**Hand-over after the visit to the flying school**

The school teaches beginners to fly by video goggles. It owns its fleet, repairs it itself, and sees crashes every day. It wants a 3-inch FPV quadcopter, and we expect to sell 200 a year in all.

What they need:
- It carries their battery: three cells, 11.1 V, 450 mAh, about 65 × 30 × 20 mm, 45 g with its strap, XT30 connector.
- Without battery it weighs 100 g at most. With propellers on and battery off, it fits a case pocket of 210 × 210 × 45 mm.
- Thrust in short bursts is at least four times the flying weight. One battery lasts 3 minutes of mixed flying.
- It takes the camera they stock: 14 mm wide, with an M2 thread in each side. Its tilt is set by hand, from level to at least 40° up. The lens must not be the first thing to hit a wall.
- It works with their 868 MHz handsets and analogue 5.8 GHz goggles. Video power stays within the 25 mW limit.
- They fly in dry weather at 0 to 35 °C. The craft wait in a closed van that reaches 60 °C.
- A 2 m fall onto grass should break nothing.
- When something does break, an instructor changes the camera, a motor, a board or the frame at the field, with hand tools and no soldering. Spares may be prepared beforehand.

Money: €300 ready to fly, without battery. A bare spare frame should cost them no more than €25, since they expect to buy many.

On our side: we are a small filament-printing shop with a bench mill and a soldering bench. There is no money for moulds, and one person assembles.

---

**What a lesson asks of it**

At the mass limit the craft flies at 100 + 45 = 145 g, or 1.42 N. Four times that is 5.7 N, so each rotor must give 1.42 N. A 2 m fall stopped in about 20 mm of grass means 2 / 0.02 = 100 g of deceleration. I use that for the arms and the camera.

**Three choices that shape the craft**

| Choice | Options | Result |
|---|---|---|
| Frame | Carbon plate: an X of four arms, 79 × 8 × 3 mm, weighs about 12 g | Stiffer, but lens guard, battery deck and antenna holders become extra pieces to print and screw on; carbon also shadows the antennas |
| | Moulded plastic | A tool at an assumed €8,000 adds €40 a frame over 200, above the €25 spare |
| | **One printed truss** | About 28 g by estimate; no tool, and guard, deck and holders come with it |
| Motor seats | On the deck, z = 32.5 mm | Propeller screws reach 32.5 + 16.8 = 49.3 mm; the pocket is 45 |
| | On the floor | Blades turn 16 to 20 mm up, where a strut from the rim to the arm would have to pass |
| | **Half way, z = 18.5 mm** | Screws end at 35.3 mm; struts reach the arm from above and below |
| Speed controllers | One on each arm | Eight supply wires along the arms |
| | **All four on the flight controller** | Three leads to each motor; but one burnt bridge costs the whole board |

The motors stand 111 × 113 mm apart, so 76 mm propellers sweep 187 × 189 mm.

**Arms that carry motors and falls**

Each front arm has an upper strut from the rim (z ≈ 30 mm) and a lower one from the floor (z ≈ 2 mm). They join before the motor in a neck 6.6 mm wide and 5 mm high. A thin fork also ties the motor pad to the nose; I leave its help out of the sums. Motor, propeller and screws weigh 7.6 g, which at 100 g pull with 7.4 N. At 10.8 mm from the motor's axis that gives 80 N mm; over π × 6.6 × 5² / 32 = 16 mm³ it is 5 MPa. Full thrust gives about 1 MPa.

Landing on one motor is another matter. If the whole craft's 126 N goes through that neck, it sees 84 MPa, where PETG holds about 50. An arm can break. The frame is the cheap part, but the brief wants nothing broken. Stronger arms weigh more, so all four and their motor pads must be made to hold the load at the mass limit, 100 × 1.42 = 142 N, and pass a drop test before any craft goes to the school. For that the front neck needs at least 142 × 10.8 / 50 = 31 mm³, about twice what it has. The struts behind it, the rear arms, and the pads with the length of their screws still have to be worked out; the model has the weaker arms and pads.

PLA prints more easily but softens near 60 °C, the van's temperature. PETG stays stiff to about 70 °C.

**Rotors: 1.7 N each**

I choose stock 1104 outrunners, 5,000 rpm a volt, with stock 3 × 1.8 inch propellers. At 1.7 N the ideal air power is 21 W. A small propeller at about 55 % needs 38 W, which at 35,000 rpm is 10.4 mN m.

- The motor gives 1.9 mN m an ampere, so 11.4 at 6 A; its peak rating is 11.
- Its lasting rating is 6 mN m, so full throttle is for bursts. A hover needs about 1.9.
- There is no reducer. Thrust passes from the shaft through its clip and washer to the lower of two ball bearings.

Four M2 × 6 screws hold each motor from below. They pass the 4 mm pad and end 0.7 mm under the windings; an M2 × 8 would run into them. At 0.04 N m a screw pulls about 0.04 / (0.2 × 0.002) = 100 N. Its 5 mm flange keeps the pressure on the plastic near 6 MPa, where a plain 3.5 mm head would give 17.

**Boards, and the heat in them**

The flight controller is 32 mm square, turned 45°, so each edge faces one motor. The video board sits behind it. Seven rubber dampers are meant to keep rotor vibration from the boards. Each damper's 4 mm hexagon stands between walls 4.3 mm apart and can't turn, so one driver from below is enough.

The 5 V rail feeds camera, receiver, video board and logic: 0.1 + 0.1 + 0.6 + 0.15 = 0.95 A of the converter's 2 A. A heat sink on a soft pad draws heat from the controller's top side. The propellers' draught must do the rest.

**A camera that tilts but doesn't slip**

Two M2 screws are both pivot and clamp. They squeeze frame, spacer and camera together. At 100 g the 2.2 g camera pulls with 2.2 N; even 10 mm from the pivot that is 22 N mm, where the two screws, while tight, hold about 2 × 100 × 0.2 × 2.5 = 100 N mm by friction. A peg on the frame runs in an arc in each spacer and ends the tilt at 0° and 45°. The pivot lies 10 mm behind the front motors' axes, so a straight driver passes their bells. Two hoops reach about 8 mm past the lens at any tilt.

**Pieces made to our drawings**

| Piece | Material | Process | What it asks of the shape |
|---|---|---|---|
| Frame | PETG | Printed upright on tree supports, then drilled | Motor seats and deck are top faces; straight access for drills |
| Camera spacer, 2 | PETG | Printed flat, then drilled | One flat face down |
| Heat sink | Aluminium 6061-T6 | Milled from 1.5 mm sheet, anodised | All cuts from one side |
| Flight controller | FR4, eight layers | Etched, placed, reflowed | Wire pads along the edges |
| Video board | FR4, four layers | The same | Parts below, wire pads and antenna socket on top |

Motors, propellers, camera, receiver, antennas, dampers, plugs and screws are bought. At 200 a year none of them repays its own tooling.

**Leads that come apart inside the frame**

Every motor lead has a bullet plug. The camera has a three-way plug, and receiver and video board plug into the controller. Both antennas have coaxial plugs. The battery enters through an XT30 on 18 AWG leads: about 3 A in a hover and 4 × 6 = 24 A at full throttle (28 A for a moment on a full pack), against 15 A lasting and 30 A peak for the plug; that moment is to be measured. There is no fuse, since a blown one would drop the craft.

The video antenna's soft 3.6 mm stem pushes through a 3.1 mm rib in the tail. The receiver's T antenna snaps into a clip below it.

**Assembly, and a frame change at the field**

1. Spacers, camera and its two screws.
2. Motors, from above; their screws from below.
3. Video board, tilted in between the rails.
4. Antennas, then the receiver, taped to the floor.
5. Flight controller with capacitor and heat sink, tilted in through the rim.
6. Plugs, then propellers.

All soldering is done on the bench beforehand. A frame change takes 16 motor, 7 board and 2 camera screws, with fresh tape for the receiver.

**Check against the brief**

| Target | Verdict |
|---|---|
| Carries the 45 g battery | Met: it lies on nose bar and bridge, 4.5 mm ahead of the middle. At 65 mm long it ends 1 mm short of the step at the hoops; a longer pack must sit further aft |
| 100 g without battery | 83 g by estimate, before the arms are strengthened; to be weighed with the stronger ones |
| Pocket 210 × 210 × 45 mm | Met: 187 × 189 × 39 mm, the height at the video antenna |
| Thrust four times weight | 6.8 N / 1.26 N = 5.4 by estimate; to be tested |
| 3 minutes | 0.36 Ah usable at 6 A average gives 3.6 minutes; to be tested |
| Their 14 mm camera, level to 40° | Met: it fits between the spacers and, with its screws eased, tilts from 0 to 45° |
| Lens not first at a wall | Met at a flat wall, by about 8 mm in level flight and 3 mm with the nose 45° down; a thin branch can still pass between the hoops |
| Radio links, 25 mW | To be tested; the transmitter needs its approval |
| Flight at 0 to 35 °C | To be tested, at full throttle and 35 °C |
| 60 °C in the van | To be tested: PETG stays hard, but the screws may lose tension |
| 2 m fall | Missed if it lands on one motor: an arm can break. Landings on hoops, tail or propellers still have to be worked out |
| Changes without soldering | Met, with spares that have their plugs on |
| €300, and €25 a frame | Not costed; the printed frame, stock motors and stock propellers serve it, but print hours, boards and assembly must be priced before we offer it |

Points that stay open:
- Propeller tips pass rails and hoops by under 2 mm, so a bent hoop can touch. How far arms, rails and hoops bend has to be worked out against that gap, and the rails or hoops moved inward if it closes.
- The printed frame has resonances near the hover speed, about 240 turns a second. Dampers and the controller's filters must deal with them. The stronger arms will shift them, so they must be worked out afresh and measured in a hover.
- Long full throttle warms the motor pads, and in still air the controller can't hold it. So the controller must throttle back by its own temperature and by the time spent above the motors' lasting rating, though never below a hover, at a cost in thrust when hot. The design so far does it only by the pack's current. Without the limits by temperature and time, a burnt bridge on the unfused pack could start a fire, and a softened pad could let a motor go. Both limits are to be set in the test at full throttle and 35 °C, before the first delivery.
- The battery leads bend tightly where they drop onto their pads. The plug hangs on them, so each battery change can work them at the solder; they need a tie to the frame, which isn't in the model yet.
- The pins of the motor drivers, video overlay and video synthesiser must be checked against data sheets before boards are ordered.

design.py (build123d, millimetres) builds the pieces and their assembly, and ends with product, the parts list, where each made piece names the folder of its shop programs. Its other words: bodies: what moves as one, the first standing still; joins: how the copies of a body hold; joints: a tree, each at 0 in the pose drawn; holds_by: the pair that keeps a setting, or hand, or load; stops: copies that meet at the end of a range; cables: drawn only; order: each copy with the way it comes from, and how far; show: about six seconds of the product at work; yearly: how many are made in a year; spec: the ratings, loads, sizes and flows of such a product; turn: leaves its place by turning; drives: what moves each axis; tools: tool points with their payload; balances: it walks, flies, swims or balances. Part 1 of 2:

FILE: design.py
"""A 3-inch FPV quadcopter on a one-piece, generatively shaped frame. The nose points to -y."""

import functools
import math

from build123d import *


# Layout
MOTOR_X, MOTOR_Y = 55.5, 56.5
SEAT_Z = 18.5  # the motors' seats
DECK_Z = 32.5  # flat top of rim and rails, where the battery is strapped
BAY_CORNERS, BAY_SLOPE, BAY_DEPTH, BAY_R = [(12, -12), (14.5, 2.5), (10.3, 12.2)], 22, 12, 1.5  # the bay's rear end is cut square, with sloping walls
BATTERY_Y = -4.5  # where the pack brings the centre of mass between the rotors
M2, M2_PITCH, M2_CLEAR = 2, 0.4, 2.2
BUTTON_D, BUTTON_H, KEY_AF, KEY_DEPTH = 3.5, 1.3, 1.3, 0.8  # M2 button heads
FLANGE_D, FLANGE_T, FLANGE_ROOM = 5, 0.4, 5.6  # screws that bear on the frame have a flange, to spread their pull over the plastic

# Motor pads: the 9 mm M2 pattern of 11xx motors
MOTOR_PCD = 9
PAD_D, PAD_T, PAD_LOBE_D, PAD_EDGE = 12, 4, 6.4, 0.8
PAD_SHAFT_HOLE = 4
PAD_ROOM_D = 15.6  # kept free round the bell, and under the pad for the screws' heads

# Board mounts: the 25.5 mm whoop pattern
BOARD_PATTERN = 25.5
FC_Y, FC_TURN = -7, 45
VTX_Y, VTX_FRONT_Y = 33.5, 22.5  # the middle of its pattern, of which it uses the rear pair; its third screw
FLOOR_T, FLOOR_RIB = 3, 4.4
BOSS_D, BOSS_Z, BOSS_TAPER = 8.4, 4, 3
KEEP_L, KEEP_W, KEEP_H, KEEP_WALL, KEEP_FLARE = 3.4, 4.3, 1.25, 1.4, 0.3  # a damper's hexagon stands between two walls on its boss, which keep it from turning
BOSS_SINK = 1.5  # the screws' heads lie in the floor

# Camera mount
CAM_Y, CAM_Z, CAM_TILT = -46.5, 22, 26  # a driver on this axis clears the front arms
CAM_W = 14  # nano camera
SPACER_D, SPACER_T = 15.2, 4
CHEEK_X = CAM_W / 2 + SPACER_T
CHEEK_T, CHEEK_FOOT_Z, CHEEK_FOOT_W = 2.8, 8, 9
CHEEK_SINK = 0.8  # the tilt is set with the screws eased; they then squeeze cheek, spacer and camera together
HOOP_X = 14.1
CAM_TILT_MOST = 45
PEG_D, PEG_H, PEG_R, PEG_PLAY = 2.5, 1, 4.6, 0.25  # a peg on each cheek runs in an arc in the spacer and ends the tilt
JAW_H, JAW_PLAY = 0.8, 0.1  # two jaws on each spacer straddle the camera's side and turn with it

# Tail
RAIL_X = 13.6
MAST_Y, MAST_Z, MAST_RISE = 64.2, 26.4, 35  # the video antenna's ring, and its slope above level
RING_D, RING_BELOW, RING_ABOVE = 7, 2.3, 3.8
RING_BORE, RIB_BORE, RIB_L, RIB_CONE = 3.7, 3.1, 1.5, 118  # a rib at the bore's foot bites into the soft stem, and the U.FL plug passes it
SLEEVE_X, SLEEVE_D, SLEEVE_L, SLEEVE_BORE, SLEEVE_SHIFT = 10.6, 5.6, 5, 2.2, -0.8  # spare holders for two whip antennas
CLIP_Y, CLIP_Z, CLIP_RISE = 63.5, 14.5, 37  # the T antenna's clip
CLIP_ABOVE, CLIP_BELOW, CLIP_BARB, CLIP_PLAY = 3.6, 2.4, 0.3, 0.1
CLIP_EYE_D, CLIP_EYE_Y = 6.2, -4.4
CLIP_LEAD_IN = 0.8  # the tee's stem snaps in between two barbed horns, so that it can't swing
DECK_FRONT = -38  # ahead of this the hoops rise above the deck
CLIP_OUTLINE = [(0, 0.5), (5, -0.5), (8.5, -0.5), (8.5, 3.5), (12.5, 3.5), (12, -4.5), (5.5, -5.5), (4.5, -8.5)]

# The truss, right half. A knot is (x, y, z, thickness); a strut runs from knot to knot through rows (x, y, z, width, height).
# A strut may instead end in a dome, or run across the middle to its twin.
DOME, ACROSS = None, "across"
RIM_Z, RIM_H, RAIL_Z, RAIL_W, FLOOR_Z, FLOOR_H = 31, 6, 31.5, 4.6, 1.4, 4
WAIST = (13.5, 5)
KNOTS = {
    "nose": (14, -35, 30.5, 6), "rim post": (17.5, -23.5, 31, 5.4), "shoulder": (23.5, -12, 30.5, 6.8),
    "bridge": (11.5, 11.5, 30, 9), "rail root": (15, 26, 30.5, 6),
    "front wrist": (49, -43, 15.5, 6.4), "front pad": (53, -52, 16.5, 4.6), "fork": (33.5, -45.5, 16.5, 3.4),
    "hoop foot": (12.5, -38.5, 7, 4), "chin": (11.5, -29.5, 2, 4.4), "post foot": (16, -24, 1.5, 4.2),
    "arm foot": (25.5, -14.5, 2, 4.6), "side foot": (23, -6.5, 1.5, 4.2), "bridge foot": (9.5, 11, 1.5, 4.4),
    "web foot": (9, 29, 1.5, 4.4), "spur": (24.5, 39, 5.5, 4), "rear wrist": (37, 50.5, 16, 8),
    "tail": (6, 64, 26, 4.6),
}
STRUTS = [
    # top rim, bridge and rails
    ("nose", ACROSS, [(9, -34.5, RIM_Z, 3.8, 5), (3, -34.5, RIM_Z, 3.8, 5)]),
    ("nose", "rim post", [(14.5, -30, RIM_Z, 4.4, RIM_H), (16, -26.5, RIM_Z, 4.4, RIM_H)]),
    ("rim post", "shoulder", [(18.5, -20, RIM_Z, 4.2, RIM_H), (20.5, -15, RIM_Z, 4.2, RIM_H)]),
    ("shoulder", "bridge", [(20, -6, RIM_Z, 4, RIM_H), (17.5, 0, 31, 4.2, 6.4), (15.5, 5, 29.5, 4.4, 9)]),
    ("bridge", ACROSS, [(3.5, 13.5, 30.5, 5, 7.6)]),
    ("bridge", "rail root", [(13, 19.5, RIM_Z, 6, RIM_H)]),
    ("rail root", DOME, [(RAIL_X, 35.5, RIM_Z, RAIL_W, 6.4), (RAIL_X, 43, RAIL_Z, RAIL_W, 5.6), (RAIL_X, 51.5, RAIL_Z, RAIL_W, 5), (RAIL_X, 55, RAIL_Z, RAIL_W, 5)]),
    # posts
    ("rim post", "post foot", [(17, -23.5, 24, 3.2, 3.4), (17, -24, 16, 3, 3), (17, -24, 7, 3.2, 3.2)]),
    ("shoulder", "side foot", [(22.5, -9, 23, 3.4, 4.4), (24, -7.5, 15, 3.2, 3.6), (24, -7, 7, 3.2, 4)]),
    ("bridge", "bridge foot", [(10.5, 11, 20.5, 6.4, 7.2), (10.5, 12, 14, 4.4, 5), (10, 12, 7, 4, 4.4)]),
    # front arm
    ("shoulder", "front wrist", [(26.5, -12.5, 26, 6, 5), (29.5, -15.5, 24, 5.6, 5), (31.5, -18, 22.5, 6.8, 5.6), (34.5, -23.5, 20.5, 4.2, 4), (39, -28.5, 19.5, 4.6, 3.8), (44.5, -35.5, 18.5, 4.4, 3.6)]),
    ("arm foot", "front wrist", [(30, -17.5, 4, 5.4, 4), (35, -26, 5.5, 5, 4), (40.5, -35, 9.5, 4.6, 4)]),
    ("front wrist", "front pad", [(51.5, -46.5, 15.5, 6.6, 5)]),
    ("front pad", DOME, [(57, -57.5, 16.5, 7, 3.4)]),
    ("front pad", "fork", [(46.5, -53.5, 16, 6.4, 4.4), (42.5, -50.5, 16.5, 3.2, 3.6), (37.5, -48, 16.5, 3.2, 3.4)]),
    ("fork", "nose", [(28, -42, 20, 3.2, 3), (23, -39, 23.5, 3.4, 3.2), (18, -37, 26.5, 3, 3.4)]),
    ("fork", "hoop foot", [(27.5, -43.5, 12.5, 3, 3), (22.5, -40.5, 9.5, 3, 3), (18.5, -38.5, 7.5, 3, 3.2)]),
    # camera hoop
    ("nose", "hoop foot", [(HOOP_X, -39.5, 31, 4.6, 4.6), (HOOP_X, -43, 33, 4.8, 4.6), (HOOP_X, -49, 33, 4.4, 4), (HOOP_X, -56, 31, 4.2, 3.8), (HOOP_X, -61.5, 26, 4.2, 3.8), (HOOP_X, -64, 19, 4, 3.8),
                           (HOOP_X, -65, 11, 4, 3.8), (HOOP_X, -61.5, 7, 3.8, 3.6), (13.5, -54, 9, 3.2, 3.4), (13, -46, 9.5, 3.2, 3.8)]),
    ("hoop foot", "chin", [(12.5, -34.5, 4, 3.2, 3.8)]),
    # floor
    ("chin", ACROSS, [(7, -30, FLOOR_Z, 4.4, FLOOR_H)]),
    ("chin", "post foot", [(14.5, -26.5, FLOOR_Z, 3, FLOOR_H)]),
    ("post foot", "arm foot", [(21, -18.5, FLOOR_Z, 3, FLOOR_H)]),
    ("arm foot", "side foot", [(25, -11, FLOOR_Z, 4.4, FLOOR_H)]),
    ("side foot", "bridge foot", [(17.5, -2.5, FLOOR_Z, 4, FLOOR_H), (*WAIST, FLOOR_Z, 3.6, FLOOR_H)]),
    ("bridge foot", "web foot", [(8.5, 17, FLOOR_Z, 4.2, FLOOR_H), (8, 23.5, FLOOR_Z, 4.2, FLOOR_H)]),
    ("web foot", ACROSS, [(4, 29, FLOOR_Z, 3.6, FLOOR_H)]),
    # rear arm
    ("web foot", "spur", [(14, 33, 2.5, 5.6, 4), (19, 36, 4, 6.2, 4)]),
    ("spur", DOME, [(19, 42.5, 3, 5.6, 4.4), (14.5, 46, 2, 5.4, 4.4), (12, 47.5, 2, 4, 4)]),
    ("spur", "rear wrist", [(29.5, 43, 7, 6.4, 4.2), (34.5, 46, 10, 6, 4.2)]),
    ("rail root", "rear wrist", [(20.5, 32.5, 27.5, 8, 4.6), (26.5, 38, 23.5, 5.6, 4.6), (32.5, 41.5, 20.5, 5.4, 4.6)]),
    ("rear wrist", DOME, [(43.5, 52, 16, 9.4, 6), (47.5, 53.5, 16, 9.4, 5), (51.5, 54, 16, 11.2, 4.6), (55.5, 54, 16, 13.4, 5), (60, 55.5, 16, 9, 4)]),
    # tail bar
    ("rear wrist", "tail", [(30.5, 56, 18.5, 7, 5.2), (26.5, 59.5, 20.5, 5.8, 5.2), (21, 61, 22, 5, 4.8), (16, 63, 23.5, 5, 4.8), (10.5, 64, 25.5, 3.6, 3.6)]),
    ("tail", ACROSS, [(2, 64, 26, 3.6, 3.6)]),
    ("tail", DOME, [(5.6, 62.8, 22.5, 5, 3.4), (4.6, 61.5, 18.5, 4.2, 3.4), (4, 61, 16.5, 4, 4), (4.5, 61, 14, 3, 3)]),
]
SWELL = 1.52  # a smoothed cage shrinks by this much
BLEND = 0.85

# Motor: a 1104 outrunner with nine teeth and twelve magnets
BELL_D, BELL_WALL, BELL_Z, BELL_TOP_Z, BELL_RIM_Z = 14.2, 0.6, 2.8, 8.6, 9.9
PROP_SEAT_D, PROP_SEAT_Z, SPOKES, SPOKE_W = 7.6, 10.5, 6, 1.1
BASE_T, LUG_D, TUBE_D, TUBE_Z = 2.2, 3.4, 5, 8
STATOR_D, STATOR_T, STATOR_Z, TEETH, TOOTH_W, SHOE_T, SHOE_GAP, YOKE_D = 11, 4, 3.3, 9, 0.9, 0.4, 0.8, 5.8
COIL_T, COIL_L = 0.6, 1.9
MAGNETS, MAGNET_ARC, AIR_GAP = 12, 26, 0.2
SHAFT_D, SHAFT_TOP, SHAFT_END = 1.5, 15, -1.2
BEARING_D, BEARING_W, BEARING_PITCH_D = 4, 2, 2.6
SHIM_D, SHIM_T, CLIP_D, CLIP_T, GROOVE_D = 2.4, 0.2, 3, 0.3, 1.1
LEAD_W, LEAD_T, LEAD_REACH, LEAD_Z = 4, 2, 13, 1.2  # the sleeve over the three leads

# Stock propeller 3018, 3 x 1.8 inch, for T-mount motors: 1.5 mm shaft, two M2 screws 5 mm apart
PROP_SCREW_X = 2.5
HUB_L, HUB_W, HUB_H, HUB_TAPER = 12, 8, 5, 0.1
HUB_BORE = 1.48  # a light push fit, which centres the propeller
BLADE_EDGE = 0.15  # the trailing edge
BLADE = [  # radius; leading edge y, z; trailing edge y, z; thickness
    (3.5, 2.4, 4.1, -2.8, 1.5, 2), (7, 3.7, 4.9, -4.2, 1.1, 1.5), (11, 4.1, 5.4, -5.3, 1.1, 1.1), (16, 4.3, 5.7, -5.5, 1.4, 0.9), (22, 4.3, 5.8, -4.6, 2.9, 0.75),
    (28, 3.9, 5.8, -3.1, 4, 0.6), (33, 3.3, 5.8, -2.1, 4.6, 0.5), (36.5, 2.3, 5.8, -1.7, 5, 0.4), (38, 0.6, 5.6, -1.5, 5.2, 0.3)]
AEROFOIL = [(0.04, 0.55), (0.16, 0.9), (0.36, 1), (0.64, 0.7), (1, 0)]  # share of the chord, share of the thickness
CAMBER = 0.04
PROP_TURNS = [109, 57, 16, 38]

# Boards, on rubber dampers: each is nutted to its board on the bench, and screwed to the floor from below
BOARD_T = 1.6
FOOT_AF, FOOT_H, FOOT_THREAD, RUBBER_D, RUBBER_H, PLATE_T, STUD_L, NUT_AF, NUT_H = 4, 3.5, 3, 4.6, 2, 0.5, 3.5, 4, 1
BOARD_Z = BOSS_Z + FOOT_H + RUBBER_H + PLATE_T
BOARD_TOP = BOARD_Z + BOARD_T
FC_W = 32
PHASE_PITCH, WIRE_ROW, WIRE_HOLE, BATTERY_HOLE = 4, 14.3, 0.8, 1.8
PHASE_HOLES = [[(round((complex(k * PHASE_PITCH, -WIRE_ROW) * 1j ** side).real, 2), round((complex(k * PHASE_PITCH, -WIRE_ROW) * 1j ** side).imag, 2)) for k in (-1, 0, 1)] for side in range(4)]
BATTERY_HOLES = [(-14.1, 8.75), (-14.1, -8.75)]  # plus, minus
CAP_HOLES = [(-WIRE_ROW, 6.75), (-7, WIRE_ROW)]
PAD_PITCH, PAD_FIRST = 1.6, 6.5  # pads for the camera's wires, 1 mm clear of the motor's
FC_CAM_PADS = [(WIRE_ROW, PAD_FIRST + k * PAD_PITCH) for k in (2, 1, 0)]  # 5 V, ground, video
FC_SOCKETS = [(10.85, 3.5), (10.85, -4.75)]  # for the video board's lead and the receiver's
SH_W, SH_T, SH_H, SH_WALL, SH_DEPTH, SH_PLUG_H, SH_PITCH = 6, 2.9, 4.25, 0.5, 3, 5, 1  # JST SH, four ways, top entry
SH_GRIP = 0.04
VTX_W, VTX_BACK, VTX_FRONT, VTX_EAR_D = 21, 11, -14.5, 6
VTX_PADS = [(-9, 2 - k * 2.4) for k in range(4)]
VTX_SOCKET, SOCKET_TURN, SOCKET_W, SOCKET_H, SOCKET_TAIL = (-5.8, 7), 50, 2.6, 2.4, 4  # U.FL

# The flight controller's heat sink, on a soft pad over its parts; a lobe covers the front nut
SINK_AT, SINK_W, SINK_L, SINK_T, SINK_R, SINK_EDGE = (-5.3, -2.75), 13, 19.5, 1.5, 1.5, 0.2
SINK_LOBE_R, SINK_NOOK_R = 2.8, 2
FLUTE_W, FLUTE_DEPTH, FLUTE_XS, FLUTE_FROM, FLUTE_KNEE, FLUTE_TURN = 1, 0.4, (3.2, 5), -7.75, 0.25, 45
SINK_PAD_W, SINK_PAD_L, SINK_PAD_T, SINK_PAD_Y = 12, 15, 2.5, 1.5

# Nano camera; lengths along its axis from the pivot
CAM_BACK, CAM_FRONT, CAM_NOSE, CAM_NECK_D = -2.4, 1.8, 5, 8.6
CAM_THREAD = 4.6
CAM_STEP, CAM_NOSE_W, CAM_BOARD_W, CAM_BOARD_T = 0.3, 9.4, 12, 1
LENS_D, LENS_FROM, LENS_TO, GLASS_D, BEZEL_D = 11.5, 7.4, 10.2, 2.8, 4.2
LENS_NOTCHES, LENS_NOTCH_W, LENS_NOTCH = 16, 0.8, 0.4

# Antennas
CAP_D, CAP_L, CAP_LID_D, CAP_LID_SINK, STEM_D, STEM_BELOW = 10, 11.5, 8, 0.2, 3.6, 6.5
WHIP_D, WHIP_REACH, WHIP_DROOP, WHIP_STRAIGHT, WHIP_TIP_D, WHIP_TIP_L = 2.8, 75, 9, 13, 3.8, 13
WHIP_WIRE_D, WHIP_ROOT_L = 2, 20
TEE_D, TEE_T, TEE_Y, TEE_STEM_D, TEE_STEM_L = 6, 4.2, -3.6, 3.8, 9

# Electrics in the bay: capacitor and plugs hang on their leads; the receiver is taped to a shelf in the floor, under the flight controller
ELCO_D, ELCO_L, ELCO_LEAD_D, ELCO_LEAD_PITCH, ELCO_AT, ELCO_TURN = 8, 14, 0.6, 3.5, (-6, -8.5, 22), 42
XT30_SLEEVE_D, XT30_SLEEVE_L, XT30_LIP, XT30_LIP_L = 3.2, 8, 0.25, 0.8
XT30_W, XT30_T, XT30_L, XT30_PITCH, XT30_AT, XT30_TURN = 10.2, 5.2, 11, 5, (13.7, -9.6, 24), 8
PLUG_W, PLUG_T, PLUG_L, PLUG_PITCH, PLUG_AT, PLUG_TURN = 4.8, 3.4, 10, 1.25, (-12, -16, 22), 14  # 3-way, 1.25 mm pitch
RX_W, RX_L, RX_T, RX_SLEEVE, RX_TAIL = 11, 12, 3, 0.25, 3.5  # the sleeve runs on past the board
RX_AT, TAPE_T = (3, -11.5), 1  # seen from the flight controller's middle
BULLET_D, BULLET_L, BULLET_R = 2, 10, 1.1  # each motor's three leads have a sleeved plug and socket, side by side


def knot_corners(centre, thickness, rows):
    """The cage of a knot: one four-cornered mouth for each strut that meets there. rows: (middle, across, up) of each strut's nearest section."""
    ways = [(r[0] - centre).normalized() for r in rows]
    count = range(len(ways))

    def crotch(i, j, side):
        half = sum(math.hypot(rows[k][1].dot(side), rows[k][2].dot(side), 0.7 * min(rows[k][1].length, rows[k][2].length) * ways[k].dot(side)) for k in (i, j)) / 2
        reach = half / max(math.sqrt(1 - max(side.dot(ways[i]), 0) ** 2), 0.3)
        return centre + side * min(reach, max(half, 1.1 * min((rows[k][0] - centre).length for k in (i, j))))

    def normal(i, j, k):
        return (ways[j] - ways[i]).cross(ways[k] - ways[i]).normalized()

    pole, high = normal(0, 1, 2), SWELL * thickness / 2
    if len(ways) == 3 or abs((ways[3] - ways[0]).dot(pole)) < 0.45:  # the struts fan out round one axis
        flat = [(w - pole * w.dot(pole)).normalized() for w in ways]
        order = sorted(count, key=lambda k: math.atan2(flat[0].cross(flat[k]).dot(pole), flat[0].dot(flat[k])))
        between = [crotch(i, j, pole.cross(flat[i] - flat[j]).normalized()) for i, j in zip(order, order[1:] + order[:1])]
        return {k: [centre + pole * high, between[n - 1], centre - pole * high, between[n]] for n, k in enumerate(order)}
    a, b = max(((i, j) for i in count for j in range(i)), key=lambda p: ways[p[0]].dot(ways[p[1]]))
    c, d = (k for k in count if k not in (a, b))
    cap = {}
    for k in count:  # a corner opposite each strut
        others = [i for i in count if i != k]
        n = normal(*others)
        cap[k] = centre + n * math.copysign(high, n.dot(ways[others[0]] - ways[k]))
    ab, cd = crotch(a, b, (cap[c] + cap[d] - centre * 2 + (ways[a] + ways[b]) * 3 * high).normalized()), crotch(c, d, (cap[a] + cap[b] - centre * 2 + (ways[c] + ways[d]) * high).normalized())
    return {a: [ab, cap[c], cap[b], cap[d]], b: [ab, cap[c], cap[a], cap[d]], c: [cd, cap[a], cap[d], cap[b]], d: [cd, cap[a], cap[c], cap[b]]}


def truss_cage():
    """Four-sided facets round all struts of the right half; a cross bar ends in the mirror image of its last section."""
    def place(name):
        return Vector(KNOTS[name][:3])

    sections, meeting = [], {name: [] for name in KNOTS}
    for n, (start, end, rows) in enumerate(STRUTS):
        path = [place(start), *(Vector(r[:3]) for r in rows)]
        path.append(place(end) if end in KNOTS else path[-1] - Vector(1, 0, 0) if end else path[-1] * 2 - path[-2])
        chord = path[-1] - path[0]
        level = Vector(0, 0, 1).cross(chord) if abs(chord.Z) < 0.8 * chord.length else Vector(1, 0, 0)
        sections.append([])
        for before, middle, after, row in zip(path, path[1:], path[2:], rows):
            way = ((middle - before).normalized() + (after - middle).normalized()).normalized()
            across = (level - way * level.dot(way)).normalized()
            sections[n].append((middle, across * (SWELL * row[3] / 2), way.cross(across) * (SWELL * row[4] / 2)))
        meeting[start].append((n, 0))
        if end in meeting:
            meeting[end].append((n, -1))
    mouths = {}
    for name, ends in meeting.items():
        corners = knot_corners(place(name), KNOTS[name][3], [sections[n][k] for n, k in ends])
        mouths.update({end: corners[i] for i, end in enumerate(ends)})

    def clocked(mouth, section):
        """A mouth's corners in the section's sense of turning, and the angle at which the first lies."""
        middle = sum(mouth, Vector()) / 4
        turns = [complex((p - middle).dot(section[1].normalized()), (p - middle).dot(section[2].normalized())) for p in mouth]
        if sum((p.conjugate() * q).imag for p, q in zip(turns, turns[1:] + turns[:1])) < 0:
            mouth, turns = mouth[::-1], turns[::-1]
        mean = sum(t / abs(t) / 1j ** k for k, t in enumerate(turns))
        return mouth, math.atan2(mean.imag, mean.real)

    facets, spokes = [], {}
    for n, (start, end, rows) in enumerate(STRUTS):
        first, turn = clocked(mouths[n, 0], sections[n][0])
        last, twist = None, 0
        if end in KNOTS:
            last, end_turn = clocked(mouths[n, -1], sections[n][-1])
            steps = round((turn - end_turn) / (math.pi / 2))
            last, twist = last[steps % 4:] + last[:steps % 4], end_turn + steps * math.pi / 2 - turn
        rings = [first]
        for k, (middle, across, up) in enumerate(sections[n]):
            angles = [turn + twist * (k + 1) / (len(rows) + 1) + q * math.pi / 2 for q in range(4)]
            rings.append([middle + across * math.cos(a) + up * math.sin(a) for a in angles])
        if not end:
            facets.append(rings[-1])
        else:
            rings.append(last or [Vector(-p.X, p.Y, p.Z) for p in rings[-1]])
        facets += [[p[q], p[(q + 1) % 4], r[(q + 1) % 4], r[q]] for p, r in zip(rings, rings[1:]) for q in range(4)]
        for knot, mouth, nearest in ((start, first, rings[1]), (end, last or [], rings[-2])):
            for corner, point in zip(mouth, nearest):
                spokes.setdefault(tuple(corner), (corner, place(knot), []))[2].append(point)
    webs = {}  # a knot's corners are drawn out toward the sections beside them, which blends the struts
    for key, (corner, centre, points) in spokes.items():
        out = (corner - centre).normalized()
        webs[key] = centre + out * max((corner - centre).length, BLEND * sum((p - centre).dot(out) for p in points) / len(points))
    return [[webs.get(tuple(p), p) for p in facet] for facet in facets]


@functools.cache
def truss():
    """The smooth skin over the cage and its mirror image: one bicubic patch for each facet."""
    right = [tuple(tuple(round(v, 4) for v in p) for p in facet) for facet in truss_cage()]
    left = [tuple((-x, y, z) for x, y, z in facet[::-1]) for facet in right]
    facets = list({frozenset(facet): facet for facet in right + left}.values())
    round_corner, along_edge, inner = {}, {}, {}
    for facet in facets:
        for p in facet:
            round_corner.setdefault(p, []).append(facet)
    for facet in facets:
        for k, p in enumerate(facet):
            n = len(round_corner[p])
            inner[facet, p] = (Vector(p) * n + (Vector(facet[k - 1]) + Vector(facet[k - 3])) * 2 + Vector(facet[k - 2])) / (n + 5)
            for q in (facet[k - 1], facet[k - 3]):
                along_edge.setdefault((p, q), []).append(inner[facet, p])
    corner = {p: sum((inner[f, p] for f in near), Vector()) / len(near) for p, near in round_corner.items()}
    edge = {pq: (one + other) / 2 for pq, (one, other) in along_edge.items()}
    patches = []
    for f in facets:
        a, b, c, d = f
        patches.append(Face.make_bezier_surface([
            [corner[a], edge[a, d], edge[d, a], corner[d]], [edge[a, b], inner[f, a], inner[f, d], edge[d, c]],
            [edge[b, a], inner[f, b], inner[f, c], edge[c, d]], [corner[b], edge[b, c], edge[c, b], corner[c]]]))
    return Solid(Shell(patches))


MOTORS = [(-MOTOR_X, -MOTOR_Y), (MOTOR_X, -MOTOR_Y), (MOTOR_X, MOTOR_Y), (-MOTOR_X, MOTOR_Y)]
FC_REACH = BOARD_PATTERN / math.sqrt(2)
FC_HOLES = [(FC_REACH, FC_Y), (0, FC_Y + FC_REACH), (-FC_REACH, FC_Y), (0, FC_Y - FC_REACH)]
VTX_HOLES = [(-BOARD_PATTERN / 2, VTX_Y + BOARD_PATTERN / 2), (BOARD_PATTERN / 2, VTX_Y + BOARD_PATTERN / 2), (0, VTX_FRONT_Y)]
MAST = Location((0, MAST_Y, MAST_Z), (MAST_RISE - 90, 0, 0))  # z along the video antenna
CLIP = Location((0, CLIP_Y, CLIP_Z), (CLIP_RISE, 0, 0))  # -y along the T antenna's stem
SLEEVES = [(side * SLEEVE_X, 0, SLEEVE_SHIFT) for side in (-1, 1)]
LEAD_TURNS = [45, 135, 225, 315]  # each motor's leads point to the middle
UP = (Align.CENTER, Align.CENTER, Align.MIN)
DOWN = (Align.CENTER, Align.CENTER, Align.MAX)
FAR = 200


def frame_mounts():
    """The bodies that the truss grows between."""
    with BuildPart() as mounts:
        with BuildSketch(Plane.XY.offset(SEAT_Z)) as pads:
            with Locations(*MOTORS):
                Circle(PAD_D / 2)
                with PolarLocations(MOTOR_PCD / 2, 4):
                    Circle(PAD_LOBE_D / 2)
            fillet([v for v in pads.vertices() if min(math.dist((v.X, v.Y), m) for m in MOTORS) < PAD_D / 2 + 0.01], 2)
        extrude(amount=-PAD_T)
        fillet(mounts.edges().group_by(Axis.Z)[0], PAD_EDGE)
        # floor plate and the boards' bosses
        with BuildSketch():
            waist = [FC_HOLES[0], WAIST, KNOTS["bridge foot"][:2]]
            Polygon(*waist, *[(-x, y) for x, y in waist[::-1]], align=None)
            with Locations(FC_HOLES[3]):
                Rectangle(BOSS_D + 1, 2 * (FC_HOLES[3][1] - KNOTS["chin"][1]))
            with Locations((0, FC_Y)):
                RectangleRounded(BOARD_PATTERN + FLOOR_RIB, BOARD_PATTERN + FLOOR_RIB, FLOOR_RIB / 2, rotation=FC_TURN)
                RectangleRounded(BOARD_PATTERN - FLOOR_RIB, BOARD_PATTERN - FLOOR_RIB, FLOOR_RIB, rotation=FC_TURN, mode=Mode.SUBTRACT)
            with Locations(FC_HOLES[1], VTX_HOLES[2]):
                Rectangle(2 * KNOTS["web foot"][0], FLOOR_RIB)
            with Locations(Location((0, FC_Y), FC_TURN) * Pos(*RX_AT)):
                RectangleRounded(RX_W, RX_L, 1)
        extrude(amount=FLOOR_T)
        with BuildSketch():
            with Locations(*FC_HOLES, *VTX_HOLES):
                Circle(BOSS_D / 2)
        extrude(amount=BOSS_Z, taper=BOSS_TAPER)
        with Locations(*[(x, y, BOSS_Z) for x, y in FC_HOLES + VTX_HOLES]):
            Box(KEEP_L, KEEP_W + 2 * KEEP_WALL, KEEP_H, align=UP)
        with BuildSketch():
            with GridLocations(FC_REACH + KNOTS["side foot"][0] + 1, 0, 2, 1), Locations((0, FC_Y)):
                Rectangle(KNOTS["side foot"][0] + 1 - FC_REACH, FLOOR_RIB)
        extrude(amount=BOSS_Z)
        # camera cheeks
        with BuildSketch(Plane.YZ.offset(CHEEK_X)):
            with Locations((CAM_Y, CAM_Z)):
                Circle(SPACER_D / 2)
            with Locations((CAM_Y, CHEEK_FOOT_Z)):
                RectangleRounded(CHEEK_FOOT_W, CAM_Z - CHEEK_FOOT_Z, 2, align=(Align.CENTER, Align.MIN))
        extrude(amount=CHEEK_T)
        with BuildSketch(Plane.YZ.offset(CHEEK_X)):
            with Locations(Location((CAM_Y, CAM_Z), -CAM_TILT_MOST / 2) * Pos(-PEG_R, 0)):
                Circle(PEG_D / 2)
        extrude(amount=-PEG_H)
        mirror(mounts.solids().sort_by_distance((CHEEK_X, CAM_Y, CAM_Z))[0], Plane.YZ)
        # antenna ring and sleeves
        with BuildPart() as holders:
            with Locations(MAST):
                with Locations((0, 0, -RING_BELOW)):
                    Cylinder(RING_D / 2, RING_BELOW + RING_ABOVE, align=UP)
                with Locations(*SLEEVES):
                    Cylinder(SLEEVE_D / 2, SLEEVE_L)
            fillet(holders.edges().filter_by(GeomType.CIRCLE), 0.6)
        # T antenna's clip
        with BuildPart() as clip:
            with BuildSketch(Plane(CLIP).offset(-CLIP_BELOW)) as outline:
                Polygon(*[(-x, y) for x, y in CLIP_OUTLINE[:0:-1]], *CLIP_OUTLINE, align=None)
                fillet(outline.vertices(), 1.4)
            extrude(amount=CLIP_BELOW + CLIP_ABOVE)
            fillet(clip.faces().sort_by(Axis(Plane(CLIP).origin, Plane(CLIP).z_dir))[-1].edges(), 1)
    return mounts.part


@functools.cache
def make_frame():
    skin, mounts = truss(), frame_mounts()
    with BuildPart() as frame:
        add(skin)
        # flat floor and flat deck
        Box(FAR, FAR, FAR, align=DOWN, mode=Mode.SUBTRACT)
        with Locations((0, DECK_FRONT, DECK_Z)):
            Box(FAR, FAR, FAR, align=(Align.CENTER, Align.MIN, Align.MIN), mode=Mode.SUBTRACT)
        for depth in (-1, BAY_DEPTH):
            with BuildSketch(Plane.XY.offset(DECK_Z - depth)) as bay:
                Polygon(*BAY_CORNERS, *[(-x, y) for x, y in BAY_CORNERS[::-1]], align=None)
                offset(amount=-depth * math.tan(math.radians(BAY_SLOPE)), kind=Kind.INTERSECTION)
                fillet(bay.vertices().group_by(Axis.Y)[-1], BAY_R)
        loft(mode=Mode.SUBTRACT)
        add(mounts)
        with BuildPart(mode=Mode.SUBTRACT):
            # motor seats, with a channel for the leads
            for (x, y), turn in zip(MOTORS, LEAD_TURNS):
                with Locations(Location((x, y, SEAT_Z), turn)):
                    Cylinder(PAD_ROOM_D / 2, PAD_T, align=UP)
                    Box(LEAD_REACH + LEAD_W, LEAD_W + 0.6, PAD_T, align=(Align.MIN, Align.CENTER, Align.MIN))
            with Locations(*[(x, y, SEAT_Z - PAD_T) for x, y in MOTORS]):
                Cylinder(PAD_ROOM_D / 2, PAD_T, align=DOWN)
                Cylinder(PAD_SHAFT_HOLE / 2, 3 * PAD_T)
                with PolarLocations(MOTOR_PCD / 2, 4):
                    Cylinder(M2_CLEAR / 2, 3 * PAD_T)
            # the dampers' slots, and their screws from below
            with Locations(*FC_HOLES, *VTX_HOLES):
                Cylinder(M2_CLEAR / 2, 2 * BOSS_Z + 1)
                Cylinder(FLANGE_ROOM / 2, 2 * BOSS_SINK)
            with BuildSketch(*[Plane.YZ.offset(x).shift_origin((x, y, BOSS_Z)) for x, y in FC_HOLES + VTX_HOLES]):
                wall = [(KEEP_W / 2, 0), (KEEP_W / 2, KEEP_H - 2 * KEEP_FLARE), (KEEP_W / 2 + 2 * KEEP_FLARE, KEEP_H + 2 * KEEP_FLARE)]
                Polygon(*wall, *[(-y, z) for y, z in wall[::-1]], align=None)
            extrude(amount=BOSS_D / 2, both=True)
            # camera screws
            with Locations((0, CAM_Y, CAM_Z)):
                Cylinder(M2_CLEAR / 2, 2 * (CHEEK_X + CHEEK_T) + 1, rotation=(0, 90, 0))
            with Locations(*[(side * (CHEEK_X + CHEEK_T), CAM_Y, CAM_Z) for side in (-1, 1)]):
                Cylinder(FLANGE_ROOM / 2, 2 * CHEEK_SINK, rotation=(0, 90, 0))
            # antenna holders
            with Locations(MAST):
                Cylinder(RIB_BORE / 2, 2 * RING_ABOVE)
                with Locations((0, 0, -RING_BELOW)):
                    Cylinder(RING_BORE / 2, STEM_BELOW, align=DOWN)
                with Locations((0, 0, RIB_L - RING_BELOW)):
                    Cylinder(RING_BORE / 2, STEM_BELOW, align=UP)
                    Cone(0, RING_BORE / 2, RING_BORE / 2 / math.tan(math.radians(RIB_CONE / 2)), align=DOWN)
                with Locations(*SLEEVES):
                    Cylinder(SLEEVE_BORE / 2, SLEEVE_L + 2)
            with Locations(CLIP):
                Cylinder(WHIP_D / 2 + CLIP_PLAY, 2 * WHIP_STRAIGHT + 2, rotation=(0, 90, 0))
                Box(2 * WHIP_STRAIGHT + 2, WHIP_D - 2 * CLIP_BARB, CLIP_BELOW + 1, align=DOWN)
                with Locations((0, CLIP_EYE_Y)):
                    Cylinder(CLIP_EYE_D / 2, 2 * CLIP_ABOVE + 1)
                    Box(TEE_STEM_D - 2 * CLIP_BARB, TEE_STEM_L, 2 * CLIP_ABOVE + 1, align=(Align.CENTER, Align.MAX, Align.CENTER))
                    Cylinder(TEE_STEM_D / 2 + CLIP_PLAY, TEE_STEM_L, rotation=(90, 0, 0), align=UP)
                with Locations((0, TEE_Y, TEE_T / 2 + CLIP_PLAY)):
                    Cylinder(TEE_D / 2 + 2 * CLIP_PLAY, 2 * TEE_T, align=DOWN)
                    Box(TEE_D + 4 * CLIP_PLAY, TEE_D, 2 * TEE_T, align=(Align.CENTER, Align.MIN, Align.MAX))
            with BuildSketch(Plane(CLIP * Pos(0, CLIP_EYE_Y, -CLIP_BELOW) * Rot(90, 0, 0))):
                Trapezoid(TEE_STEM_D - 2 * CLIP_BARB + 2 * CLIP_LEAD_IN, 2 * CLIP_LEAD_IN, math.degrees(math.atan(2)))
            extrude(amount=TEE_STEM_L)
    return frame.part


def make_camera_spacer():
    """Its outer face is z = 0, and the camera looks along +x."""
    swing = CAM_TILT_MOST - 2 * math.degrees(PEG_PLAY / PEG_R)
    peg_way = CenterArc((0, 0), PEG_R, -swing / 2, swing)
    slope = (CAM_NOSE - CAM_FRONT) / ((CAM_W - CAM_NOSE_W) / 2 - CAM_STEP)
    with BuildPart() as spacer:
        Cylinder(SPACER_D / 2, SPACER_T + JAW_H, align=UP)
        chamfer(spacer.edges().filter_by(GeomType.CIRCLE), 0.3)
        # the camera's side lies between the jaws
        with BuildSketch(Plane.XZ):
            with Locations((0, SPACER_T)):
                back, front = CAM_BACK - JAW_PLAY, CAM_FRONT + JAW_PLAY
                Polygon((back, 0), (front, 0), (front, CAM_STEP - JAW_PLAY), (front + slope * JAW_H, CAM_STEP - JAW_PLAY + JAW_H), (back, CAM_STEP - JAW_PLAY + JAW_H), align=None)
        extrude(amount=SPACER_D, both=True, mode=Mode.SUBTRACT)
        Hole(M2_CLEAR / 2)
        with BuildSketch():
            SlotArc(peg_way, PEG_D + 2 * PEG_PLAY)
        extrude(amount=PEG_H + PEG_PLAY, mode=Mode.SUBTRACT)
    return spacer.part


def flute_ways():
    """The middle lines of the heat sink's flutes: each runs aft, then turns out through the side."""
    turn = math.radians(FLUTE_TURN)
    ways = []
    for side in (-1, 1):
        for x in FLUTE_XS:
            knee, out = FLUTE_KNEE + (FLUTE_XS[-1] - x) * math.tan(turn / 2), SINK_W / 2 + FLUTE_W
            ways.append([(side * x, FLUTE_FROM), (side * x, knee), (side * out, knee + (out - x) / math.tan(turn))])
    return ways


def heat_sink_outline():
    nut = (-BOARD_PATTERN / 2 - SINK_AT[0], -BOARD_PATTERN / 2 - SINK_AT[1])
    with BuildSketch(mode=Mode.PRIVATE) as outline:
        RectangleRounded(SINK_W, SINK_L, SINK_R)
        with Locations(nut):
            Circle(SINK_LOBE_R)
        fillet([v for v in outline.vertices() if math.dist((v.X, v.Y), nut) < SINK_LOBE_R + 0.01 and (v.X > -SINK_W / 2 - 0.01 and v.Y > -SINK_L / 2 - 0.01)], SINK_NOOK_R)
    return outline.sketch


def make_heat_sink():
    with BuildPart() as sink:
        extrude(heat_sink_outline(), SINK_T)
        chamfer(sink.edges().group_by(Axis.Z)[-1], SINK_EDGE)
        with BuildSketch(Plane.XY.offset(SINK_T)):
            for start, knee, end in flute_ways():
                for a, b in ((start, knee), (knee, end)):
                    SlotCenterPoint((Vector(a) + Vector(b)) / 2, b, FLUTE_W)
        extrude(amount=-FLUTE_DEPTH, mode=Mode.SUBTRACT)
    return sink.part


def make_flight_controller():
    with BuildPart() as board:
        with BuildSketch():
            RectangleRounded(FC_W, FC_W, (FC_W - BOARD_PATTERN) / 2)
            with GridLocations(BOARD_PATTERN, BOARD_PATTERN, 2, 2):
                Circle(M2_CLEAR / 2, mode=Mode.SUBTRACT)
            with Locations(*sum(PHASE_HOLES, CAP_HOLES)):
                Circle(WIRE_HOLE / 2, mode=Mode.SUBTRACT)
            with Locations(*BATTERY_HOLES):
                Circle(BATTERY_HOLE / 2, mode=Mode.SUBTRACT)
        extrude(amount=BOARD_T)
    return board.part


def make_video_board():
    holes = [(x, y - VTX_Y) for x, y in VTX_HOLES]
    with BuildPart() as board:
        with BuildSketch() as outline:
            with Locations((0, (VTX_BACK + VTX_FRONT) / 2)):
                Rectangle(VTX_W, VTX_BACK - VTX_FRONT)
            for x, y in holes[:2]:
                SlotCenterPoint((x * 0.8, y * 0.8), (x, y), VTX_EAR_D)
            fillet([v for v in outline.vertices() if abs(abs(v.X) - VTX_W / 2) < 0.01 or abs(v.Y - VTX_BACK) < 0.01], 1.5)
            with Locations(*holes):
                Circle(M2_CLEAR / 2, mode=Mode.SUBTRACT)
        extrude(amount=BOARD_T)
    return board.part


# Bought parts

def ring(outside, inside, z0, z1):
    with BuildPart() as part:
        with BuildSketch(Plane.XY.offset(z0)):
            Circle(outside / 2)
            Circle(inside / 2, mode=Mode.SUBTRACT)
        extrude(amount=z1 - z0)
    return part.part


def make_motor_base():
    with BuildPart() as base:
        with BuildSketch() as cross:
            for turn in (0, 90):
                SlotCenterToCenter(MOTOR_PCD, LUG_D, rotation=turn)
            fillet([v for v in cross.vertices() if math.hypot(v.X, v.Y) < LUG_D], 1.2)
        extrude(amount=BASE_T)
        Cylinder(TUBE_D / 2, TUBE_Z, align=UP)
        Hole(BEARING_D / 2 - 0.4)
        with Locations((0, 0, BEARING_W / 2), (0, 0, TUBE_Z - BEARING_W / 2)):
            Cylinder(BEARING_D / 2, BEARING_W, mode=Mode.SUBTRACT)
        with PolarLocations(MOTOR_PCD / 2, 4):
            Hole(M2 / 2)
    return base.part


def make_motor_stator():
    with BuildPart() as stator:
        with BuildSketch(Plane.XY.offset(STATOR_Z)):
            Circle(STATOR_D / 2)
            Circle(STATOR_D / 2 - SHOE_T, mode=Mode.SUBTRACT)
            with PolarLocations(STATOR_D / 2, TEETH, 180 / TEETH):
                Rectangle(4 * SHOE_T, SHOE_GAP, mode=Mode.SUBTRACT)
            with PolarLocations((STATOR_D - SHOE_T) / 4, TEETH):
                Rectangle((STATOR_D - SHOE_T) / 2, TOOTH_W)
            Circle(YOKE_D / 2)
            Circle(TUBE_D / 2, mode=Mode.SUBTRACT)
        extrude(amount=STATOR_T)
    return stator.part


def make_motor_winding():
    """Nine coils, and the ring of wire that links them under the stack."""
    with BuildPart() as winding:
        with BuildSketch(*[Plane.YZ.rotated((0, 0, 360 * k / TEETH)).offset(YOKE_D / 2 + 0.1) for k in range(TEETH)]):
            with Locations((0, STATOR_Z + STATOR_T / 2)):
                RectangleRounded(TOOTH_W + 2 * COIL_T, STATOR_T + 2 * COIL_T, COIL_T + 0.2)
                Rectangle(TOOTH_W, STATOR_T, mode=Mode.SUBTRACT)
        extrude(amount=COIL_L)
        add(ring(YOKE_D + 0.8, TUBE_D + 0.2, BASE_T, STATOR_Z - 0.2))
    return winding.part


def make_motor_leads():
    with BuildPart() as leads:
        with BuildSketch(Plane.YZ.offset(MOTOR_PCD / 2 + 0.5)):
            with Locations((0, LEAD_Z)):
                SlotOverall(LEAD_W, LEAD_T)
        extrude(amount=LEAD_REACH - MOTOR_PCD / 2 - 0.5)
        with Locations((TUBE_D / 2 + 0.5, 0, LEAD_Z)):
            Box(LEAD_T + 0.5, LEAD_T / 2, LEAD_T, align=(Align.MIN, Align.CENTER, Align.CENTER))
    return leads.part


def make_motor_bell_ring():
    return ring(BELL_D, BELL_D - 2 * BELL_WALL, BELL_Z, BELL_TOP_Z + 0.6)


def make_motor_bell_top():
    inner = BELL_D / 2 - BELL_WALL
    with BuildPart() as top:
        with BuildSketch(Plane.XZ):
            Polygon((SHAFT_D / 2, TUBE_Z), (SHIM_D / 2, TUBE_Z), (SHIM_D / 2, TUBE_Z + 0.4), (PROP_SEAT_D / 2, TUBE_Z + 0.4), (PROP_SEAT_D / 2 + 0.6, BELL_TOP_Z + 0.4), (inner - 0.6, BELL_TOP_Z + 0.2),
                    (inner - 0.6, BELL_TOP_Z), (inner, BELL_TOP_Z), (inner, BELL_TOP_Z + 0.6), (BELL_D / 2, BELL_TOP_Z + 0.6), (BELL_D / 2, BELL_RIM_Z - 0.3), (BELL_D / 2 - 0.3, BELL_RIM_Z),
                    (PROP_SEAT_D / 2, PROP_SEAT_Z - 0.3), (PROP_SEAT_D / 2, PROP_SEAT_Z), (SHAFT_D / 2, PROP_SEAT_Z), align=None)
        revolve(axis=Axis.Z)
        with BuildSketch() as windows:
            Circle(inner - 0.7)
            Circle(PROP_SEAT_D / 2 + 0.1, mode=Mode.SUBTRACT)
            with PolarLocations(BELL_D / 4, SPOKES):
                Rectangle(BELL_D / 2, SPOKE_W, mode=Mode.SUBTRACT)
            fillet(windows.vertices(), 0.5)
        extrude(amount=PROP_SEAT_Z, mode=Mode.SUBTRACT)
        with Locations((-PROP_SCREW_X, 0), (PROP_SCREW_X, 0)):
            Hole(M2 / 2, 2 * PROP_SEAT_Z)
    return top.part


def make_motor_magnet():
    with BuildPart() as magnet:
        with BuildSketch(Plane.XZ.rotated((0, 0, -MAGNET_ARC / 2))):
            with Locations((STATOR_D / 2 + AIR_GAP, STATOR_Z)):
                Rectangle(BELL_D / 2 - BELL_WALL - STATOR_D / 2 - AIR_GAP, STATOR_T, align=Align.MIN)
        revolve(axis=Axis.Z, revolution_arc=MAGNET_ARC)
    return magnet.part


def make_motor_shaft():
    with BuildPart() as shaft:
        with Locations((0, 0, SHAFT_END)):
            Cylinder(SHAFT_D / 2, SHAFT_TOP - SHAFT_END, align=UP)
        chamfer(shaft.edges().filter_by(GeomType.CIRCLE), 0.15)
        add(ring(CLIP_D, GROOVE_D, -SHIM_T - CLIP_T, -SHIM_T), mode=Mode.SUBTRACT)
    return shaft.part


def make_motor_clip():
    with BuildPart() as clip:
        add(ring(CLIP_D, GROOVE_D, -SHIM_T - CLIP_T, -SHIM_T))
        Box(CLIP_D, GROOVE_D - 0.2, CLIP_D, align=(Align.MIN, Align.CENTER, Align.CENTER), mode=Mode.SUBTRACT)
    return clip.part


def blade_section(row):
    """A cambered aerofoil across the blade, with a round nose."""
    radius, front_y, front_z, back_y, back_z, thickness = row
    front = Vector(radius, front_y, front_z)
    chord = Vector(radius, back_y, back_z) - front
    up = chord.cross(Vector(1, 0, 0))
    over, under = ([front + chord * u + up * (4 * CAMBER * u * (1 - u)) + up.normalized() * (side * max(share * thickness, BLADE_EDGE) / 2) for u, share in AEROFOIL] for side in (1, -1))
    steps = [math.sqrt(u) for u, _ in AEROFOIL]
    skin = Edge.make_spline([*over[::-1], front, *under], parameters=[*(1 - t for t in steps[::-1]), 1, *(1 + t for t in steps)])
    return Face(Wire([skin, Edge.make_line(under[-1], over[-1])]))


@functools.cache
def make_propeller_ccw():
    with BuildPart() as propeller:
        blade = loft([blade_section(row) for row in BLADE])
        add(blade, rotation=(0, 0, 180))
        # hub: two cones that meet at half height
        for height in (0, HUB_H):
            with BuildSketch(Plane.XY.offset(HUB_H / 2)):
                Ellipse(HUB_L / 2, HUB_W / 2)
            with BuildSketch(Plane.XY.offset(height)):
                Ellipse(HUB_L / 2 - HUB_TAPER, HUB_W / 2 - HUB_TAPER)
            loft()
        Hole(HUB_BORE / 2)
        with Locations((-PROP_SCREW_X, 0), (PROP_SCREW_X, 0)):
            Hole(M2_CLEAR / 2)
    return propeller.part


def make_propeller_cw():
    with BuildPart() as propeller:
        add(mirror(make_propeller_ccw(), Plane.XZ, mode=Mode.PRIVATE))
    return propeller.part


def make_damper_foot():
    with BuildPart() as foot:
        with BuildSketch():
            RegularPolygon(FOOT_AF / 2, 6, major_radius=False)
        extrude(amount=FOOT_H)
        Cylinder(M2 / 2, FOOT_THREAD, align=UP, mode=Mode.SUBTRACT)
    return foot.part


def make_damper_rubber():
    with BuildPart() as rubber:
        with Locations((0, 0, FOOT_H)):
            Cylinder(RUBBER_D / 2, RUBBER_H, align=UP)
    return rubber.part


def make_damper_stud():
    """z = 0 is the face that the board lies on."""
    with BuildPart() as stud:
        Cylinder(RUBBER_D / 2, PLATE_T, align=DOWN)
        Cylinder(M2 / 2, STUD_L, align=UP)
        chamfer(stud.edges().group_by(Axis.Z)[-1], 0.24)
    return stud.part


def make_thermal_pad():
    with BuildPart() as pad:
        with Locations((0, SINK_PAD_Y)):
            Box(SINK_PAD_W, SINK_PAD_L, SINK_PAD_T, align=DOWN)
    return pad.part


def make_camera_case():
    """Looks along +z; the pivot is the x axis."""
    with BuildPart() as case:
        with BuildSketch(Plane.XY.offset(CAM_BACK)):
            RectangleRounded(CAM_W, CAM_W, 0.8)
        extrude(amount=CAM_FRONT - CAM_BACK)
        with BuildSketch(Plane.XY.offset(CAM_FRONT)):
            RectangleRounded(CAM_W - 2 * CAM_STEP, CAM_W - 2 * CAM_STEP, 0.8)
        with BuildSketch(Plane.XY.offset(CAM_NOSE)):
            RectangleRounded(CAM_NOSE_W, CAM_NOSE_W, 2)
        loft()
        with Locations((0, 0, CAM_FRONT)):
            Cylinder(CAM_NECK_D / 2, CAM_NOSE, align=UP, mode=Mode.SUBTRACT)
        Cylinder(GLASS_D / 2 + 0.5, 2 * CAM_NOSE, mode=Mode.SUBTRACT)
        with Locations(Plane.YZ.offset(CAM_W / 2), Plane.ZY.offset(CAM_W / 2)):
            Hole(M2 / 2, CAM_THREAD)
    return case.part


def make_camera_lens():
    with BuildPart() as lens:
        with BuildSketch(Plane.XZ):
            Polygon((0, CAM_FRONT), (CAM_NECK_D / 2, CAM_FRONT), (CAM_NECK_D / 2, LENS_FROM), (LENS_D / 2, LENS_FROM + 0.4), (LENS_D / 2, LENS_TO - 0.4), (LENS_D / 2 - 0.4, LENS_TO),
                    (LENS_D / 2 - 1.1, LENS_TO), (LENS_D / 2 - 1.3, LENS_TO - 0.3), (BEZEL_D / 2, LENS_TO - 0.7), (BEZEL_D / 2, LENS_TO - 0.4), (GLASS_D / 2 + 0.3, LENS_TO - 0.4),
                    (GLASS_D / 2, LENS_TO - 0.7), (0, LENS_TO - 0.7), align=None)
        revolve(axis=Axis.Z)
        # notches round the rim, for focusing
        with Locations((0, 0, LENS_FROM)), PolarLocations(LENS_D / 2, LENS_NOTCHES):
            Box(2 * LENS_NOTCH, LENS_NOTCH_W, 1, align=UP, mode=Mode.SUBTRACT)
    return lens.part


def make_camera_glass():
    with BuildPart() as glass:
        with Locations((0, 0, LENS_TO - 0.7)):
            Cylinder(GLASS_D / 2, 0.6, align=UP)
        fillet(glass.edges().group_by(Axis.Z)[-1], 0.5)
    return glass.part


def make_camera_board():
    with BuildPart() as board:
        with BuildSketch(Plane.XY.offset(CAM_BACK)):
            RectangleRounded(CAM_BOARD_W, CAM_BOARD_W, 0.8)
        extrude(amount=-CAM_BOARD_T)
    return board.part


def make_video_antenna_cap():
    with BuildPart() as cap:
        with Locations((0, 0, RING_ABOVE)):
            Cylinder(CAP_D / 2, CAP_L, align=UP)
        fillet(cap.edges().filter_by(GeomType.CIRCLE), 0.6)
        with Locations((0, 0, RING_ABOVE + CAP_L)):
            Hole(CAP_LID_D / 2, CAP_LID_SINK)
    return cap.part


def make_video_antenna_stem():
    with BuildPart() as stem:
        with Locations((0, 0, -STEM_BELOW)):
            Cylinder(STEM_D / 2, STEM_BELOW + RING_ABOVE, align=UP)
        chamfer(stem.edges().group_by(Axis.Z)[0], 0.6)
    return stem.part

def make_t_antenna():
    """The two arms lie along x and droop a little."""
    with BuildPart() as antenna:
        with BuildLine(Plane.XZ) as arm:
            straight = Line((0, 0), (WHIP_ROOT_L, 0))
            Spline(straight @ 1, (WHIP_REACH / 2, -WHIP_DROOP * 0.22), (WHIP_REACH - WHIP_TIP_L, -WHIP_DROOP * 0.72), tangents=((1, 0), (1, -0.2)))
        with BuildSketch(Plane.YZ):
            Circle(WHIP_WIRE_D / 2)
        sweep(path=arm.line)
        with BuildSketch(Plane.YZ):
            Circle(WHIP_D / 2)
        extrude(amount=WHIP_ROOT_L - 1)
        with BuildPart() as tip:
            with Locations(Plane(arm.wire() @ 1 - arm.wire() % 1, z_dir=arm.wire() % 1)):
                Cylinder(WHIP_TIP_D / 2, WHIP_TIP_L + 1.5, align=UP)
            fillet(tip.edges().filter_by(GeomType.CIRCLE).sort_by(Axis.X)[-1], WHIP_TIP_D / 2 - 0.3)
        mirror(about=Plane.YZ)
        with BuildPart() as tee:
            with Locations(Rot(CLIP_RISE, 0, 0) * Pos(0, TEE_Y)):
                Cylinder(TEE_D / 2, TEE_T)
            fillet(tee.edges().filter_by(GeomType.CIRCLE), 1.2)
            with Locations(Rot(CLIP_RISE + 90, 0, 0) * Pos(0, 0, -TEE_Y)):
                Cylinder(TEE_STEM_D / 2, TEE_STEM_L + TEE_Y, align=UP)
    return antenna.part


FC = Location((0, FC_Y, BOARD_Z), FC_TURN)
VTX = Location((0, VTX_Y, BOARD_Z))
ELCO = Location(ELCO_AT, ELCO_TURN)
XT30 = Location(XT30_AT, XT30_TURN)
PLUG = Location(PLUG_AT, PLUG_TURN)
SOCKET = VTX * Location((*VTX_SOCKET, BOARD_T), SOCKET_TURN)
RX = FC * Pos(*RX_AT, FLOOR_T + TAPE_T - BOARD_Z)
SINK = FC * Pos(*SINK_AT, BOARD_T + SINK_PAD_T)
SH_SOCKETS = [FC * Location((x, y, BOARD_T), -90) for x, y in FC_SOCKETS]
SH_PLUGS = [socket * Pos(0, 0, SH_H - SH_DEPTH) for socket in SH_SOCKETS]
CAMERA = Location((0, CAM_Y, CAM_Z), (90 - CAM_TILT, 0, 0))


def on(place, x, y, z=0):
    return (place * Pos(x, y, z)).position


def capacitor_lead(k):
    """The path of the plus (0) or minus (1) lead, from the can into its hole in the flight controller."""
    start = Vector(0, (k - 0.5) * ELCO_LEAD_PITCH, 0)
    foot = on(ELCO.inverse() * FC, *CAP_HOLES[k], -0.5)
    return FilletPolyline(start, start - Vector(1.5, 0, 0), foot + Vector(0, 0, 6.5), foot, radius=1, mode=Mode.PRIVATE)


def make_capacitor():
    paths = [capacitor_lead(k) for k in range(2)]
    with BuildPart() as capacitor:
        with BuildSketch() as can:
            Rectangle(ELCO_L, ELCO_D / 2, align=Align.MIN)
            fillet(can.vertices().group_by(Axis.Y)[-1], 0.6)
            with Locations((2, ELCO_D / 2 + 0.3)):
                Circle(0.7, mode=Mode.SUBTRACT)
        revolve(axis=Axis.X)
        for path in paths:
            with BuildSketch(Plane(path @ 0, z_dir=path % 0)):
                Circle(ELCO_LEAD_D / 2)
            sweep(path=path)
    return capacitor.part


def make_lead_sleeve(k):
    run = capacitor_lead(k).edges().sort_by(SortBy.LENGTH)[-1]
    with BuildPart() as sleeve:
        with BuildSketch(Plane(run @ 0, z_dir=run % 0)):
            Circle(ELCO_LEAD_D / 2 + 0.4)
            Circle(ELCO_LEAD_D / 2, mode=Mode.SUBTRACT)
        extrude(amount=run.length)
    return sleeve.part


def make_battery_plug():
    """XT30, male: the shroud opens toward +y."""
    with BuildPart() as plug:
        with BuildSketch(Plane.XZ) as outline:
            Rectangle(XT30_W, XT30_T)
            chamfer(outline.vertices().group_by(Axis.X)[0], 1.5)
            fillet(outline.vertices().group_by(Axis.X)[-1], 0.6)
        extrude(amount=-XT30_L)
        with BuildSketch(Plane.XZ.offset(-XT30_L)):
            offset(outline.sketch_local, -0.6, kind=Kind.INTERSECTION)
        extrude(amount=XT30_L / 2, mode=Mode.SUBTRACT)
        with BuildSketch(Plane.XZ):
            offset(outline.sketch_local, XT30_LIP, kind=Kind.INTERSECTION)
        extrude(amount=-XT30_LIP_L)
    return plug.part


def make_battery_plug_pin():
    with BuildPart() as pin:
        with BuildSketch(Plane.XZ.offset(-XT30_L / 2)):
            Circle(1)
        extrude(amount=-XT30_L / 2 + 1)
        fillet(pin.edges().group_by(Axis.Y)[-1], 0.6)
    return pin.part


def make_battery_plug_sleeve():
    """Heat-shrink over a solder cup and the start of its lead."""
    with BuildPart() as sleeve:
        with BuildSketch(Plane.XZ):
            Circle(XT30_SLEEVE_D / 2)
        extrude(amount=XT30_SLEEVE_L)
        chamfer(sleeve.edges().group_by(Axis.Y)[0], 0.4)
    return sleeve.part


def make_antenna_socket():
    """A U.FL socket with the lead's plug on it."""
    with BuildPart() as socket:
        Box(SOCKET_W, SOCKET_W, 0.4, align=UP)
        Cylinder(SOCKET_W / 2 - 0.2, SOCKET_H, align=UP)
        with Locations((0, 0, SOCKET_H - 0.9)):
            Box(SOCKET_TAIL, 1.8, 1.6, align=(Align.MIN, Align.CENTER, Align.CENTER))
    return socket.part


def make_camera_plug():
    with BuildPart() as plug:
        Box(PLUG_W, PLUG_L, PLUG_T)
        with Locations((0, PLUG_L / 2 - 0.4)):
            Box(PLUG_W + 0.8, 0.8, PLUG_T)
        with Locations((0, PLUG_L / 8)):
            Box(PLUG_W + 0.4, PLUG_L / 3, PLUG_T + 0.4)
        with Locations((0, 0, PLUG_T / 2)):
            Box(PLUG_PITCH, PLUG_L - 2, 0.8)
    return plug.part


def make_lead_socket():
    with BuildPart() as socket:
        Box(SH_W, SH_T, SH_H, align=UP)
        with Locations((0, 0, SH_H)):
            Box(SH_W - 2 * SH_WALL, SH_T - 2 * SH_WALL, SH_DEPTH, align=DOWN, mode=Mode.SUBTRACT)
    return socket.part


def make_lead_plug():
    with BuildPart() as plug:
        Box(SH_W - 2 * SH_WALL + SH_GRIP, SH_T - 2 * SH_WALL + SH_GRIP, SH_DEPTH, align=UP)
        chamfer(plug.edges().group_by(Axis.Z)[0], 0.3)
        with Locations((0, 0, SH_DEPTH)):
            Box(SH_W - 2 * SH_WALL, SH_T, SH_PLUG_H - SH_DEPTH, align=UP)
    return plug.part


def make_motor_plug():
    """Three plugs and their sockets, each in its sleeve, along z."""
    with BuildPart() as plug:
        with BuildSketch(Plane.XZ):
            Polygon((0, 0), (BULLET_D / 2 - 0.2, 0), (BULLET_D / 2, 0.2), (BULLET_D / 2, BULLET_L / 2 - 0.3), (PHASE_D / 2, BULLET_L / 2), (0, BULLET_L / 2), align=None)
        revolve(axis=Axis.Z)
        mirror(about=Plane.XY)
    with BuildPart() as bundle:
        with PolarLocations(BULLET_R, 3, -90):
            add(plug.part)
    return bundle.part


def make_receiver_board():
    with BuildPart() as board:
        with Locations((0, 0, RX_SLEEVE)):
            Box(RX_W - 2 * RX_SLEEVE, RX_L, 1, align=UP)
            Box(RX_W - 2, RX_L - 2, RX_T - 2 * RX_SLEEVE, align=UP)  # screening can
    return board.part


def make_receiver_sleeve():
    with BuildPart() as sleeve:
        with BuildSketch(Plane.XZ.offset(-RX_L / 2)):
            with Locations((0, RX_T / 2)):
                RectangleRounded(RX_W, RX_T, 0.4)
                Rectangle(RX_W - 2 * RX_SLEEVE, RX_T - 2 * RX_SLEEVE, mode=Mode.SUBTRACT)
        extrude(amount=RX_L + RX_TAIL)
    return sleeve.part


def make_foam_tape():
    with BuildPart() as tape:
        Box(RX_W - 1, RX_L - 1, TAPE_T, align=DOWN)
    return tape.part


def make_screw(length, flanged=True):
    """An M2 button head with a hexagon socket."""
    rim = FLANGE_T if flanged else FLANGE_T / 2
    with BuildPart() as screw:
        with BuildSketch(Plane.XZ):
            with BuildLine():
                Polyline((KEY_AF * 0.7, BUTTON_H), (0, BUTTON_H), (0, 0), (BUTTON_D / 2, 0), (BUTTON_D / 2, rim))
                RadiusArc((KEY_AF * 0.7, BUTTON_H), (BUTTON_D / 2, rim), BUTTON_D / 2)
            make_face()
        revolve(axis=Axis.Z)
        if flanged:
            Cylinder(FLANGE_D / 2, FLANGE_T, align=UP)
        Cylinder(M2 / 2, length, align=DOWN)
        chamfer(screw.edges().group_by(Axis.Z)[0], 0.24)
        with BuildSketch(Plane.XY.offset(BUTTON_H)):
            RegularPolygon(KEY_AF / 2, 6, major_radius=False)
        extrude(amount=-KEY_DEPTH, mode=Mode.SUBTRACT)
    return screw.part


def make_nut():
    """ISO 4035 M2."""
    with BuildPart() as nut:
        with BuildSketch():
            RegularPolygon(NUT_AF / 2, 6, major_radius=False)
        extrude(amount=NUT_H)
        Hole(M2 / 2)
    return nut.part
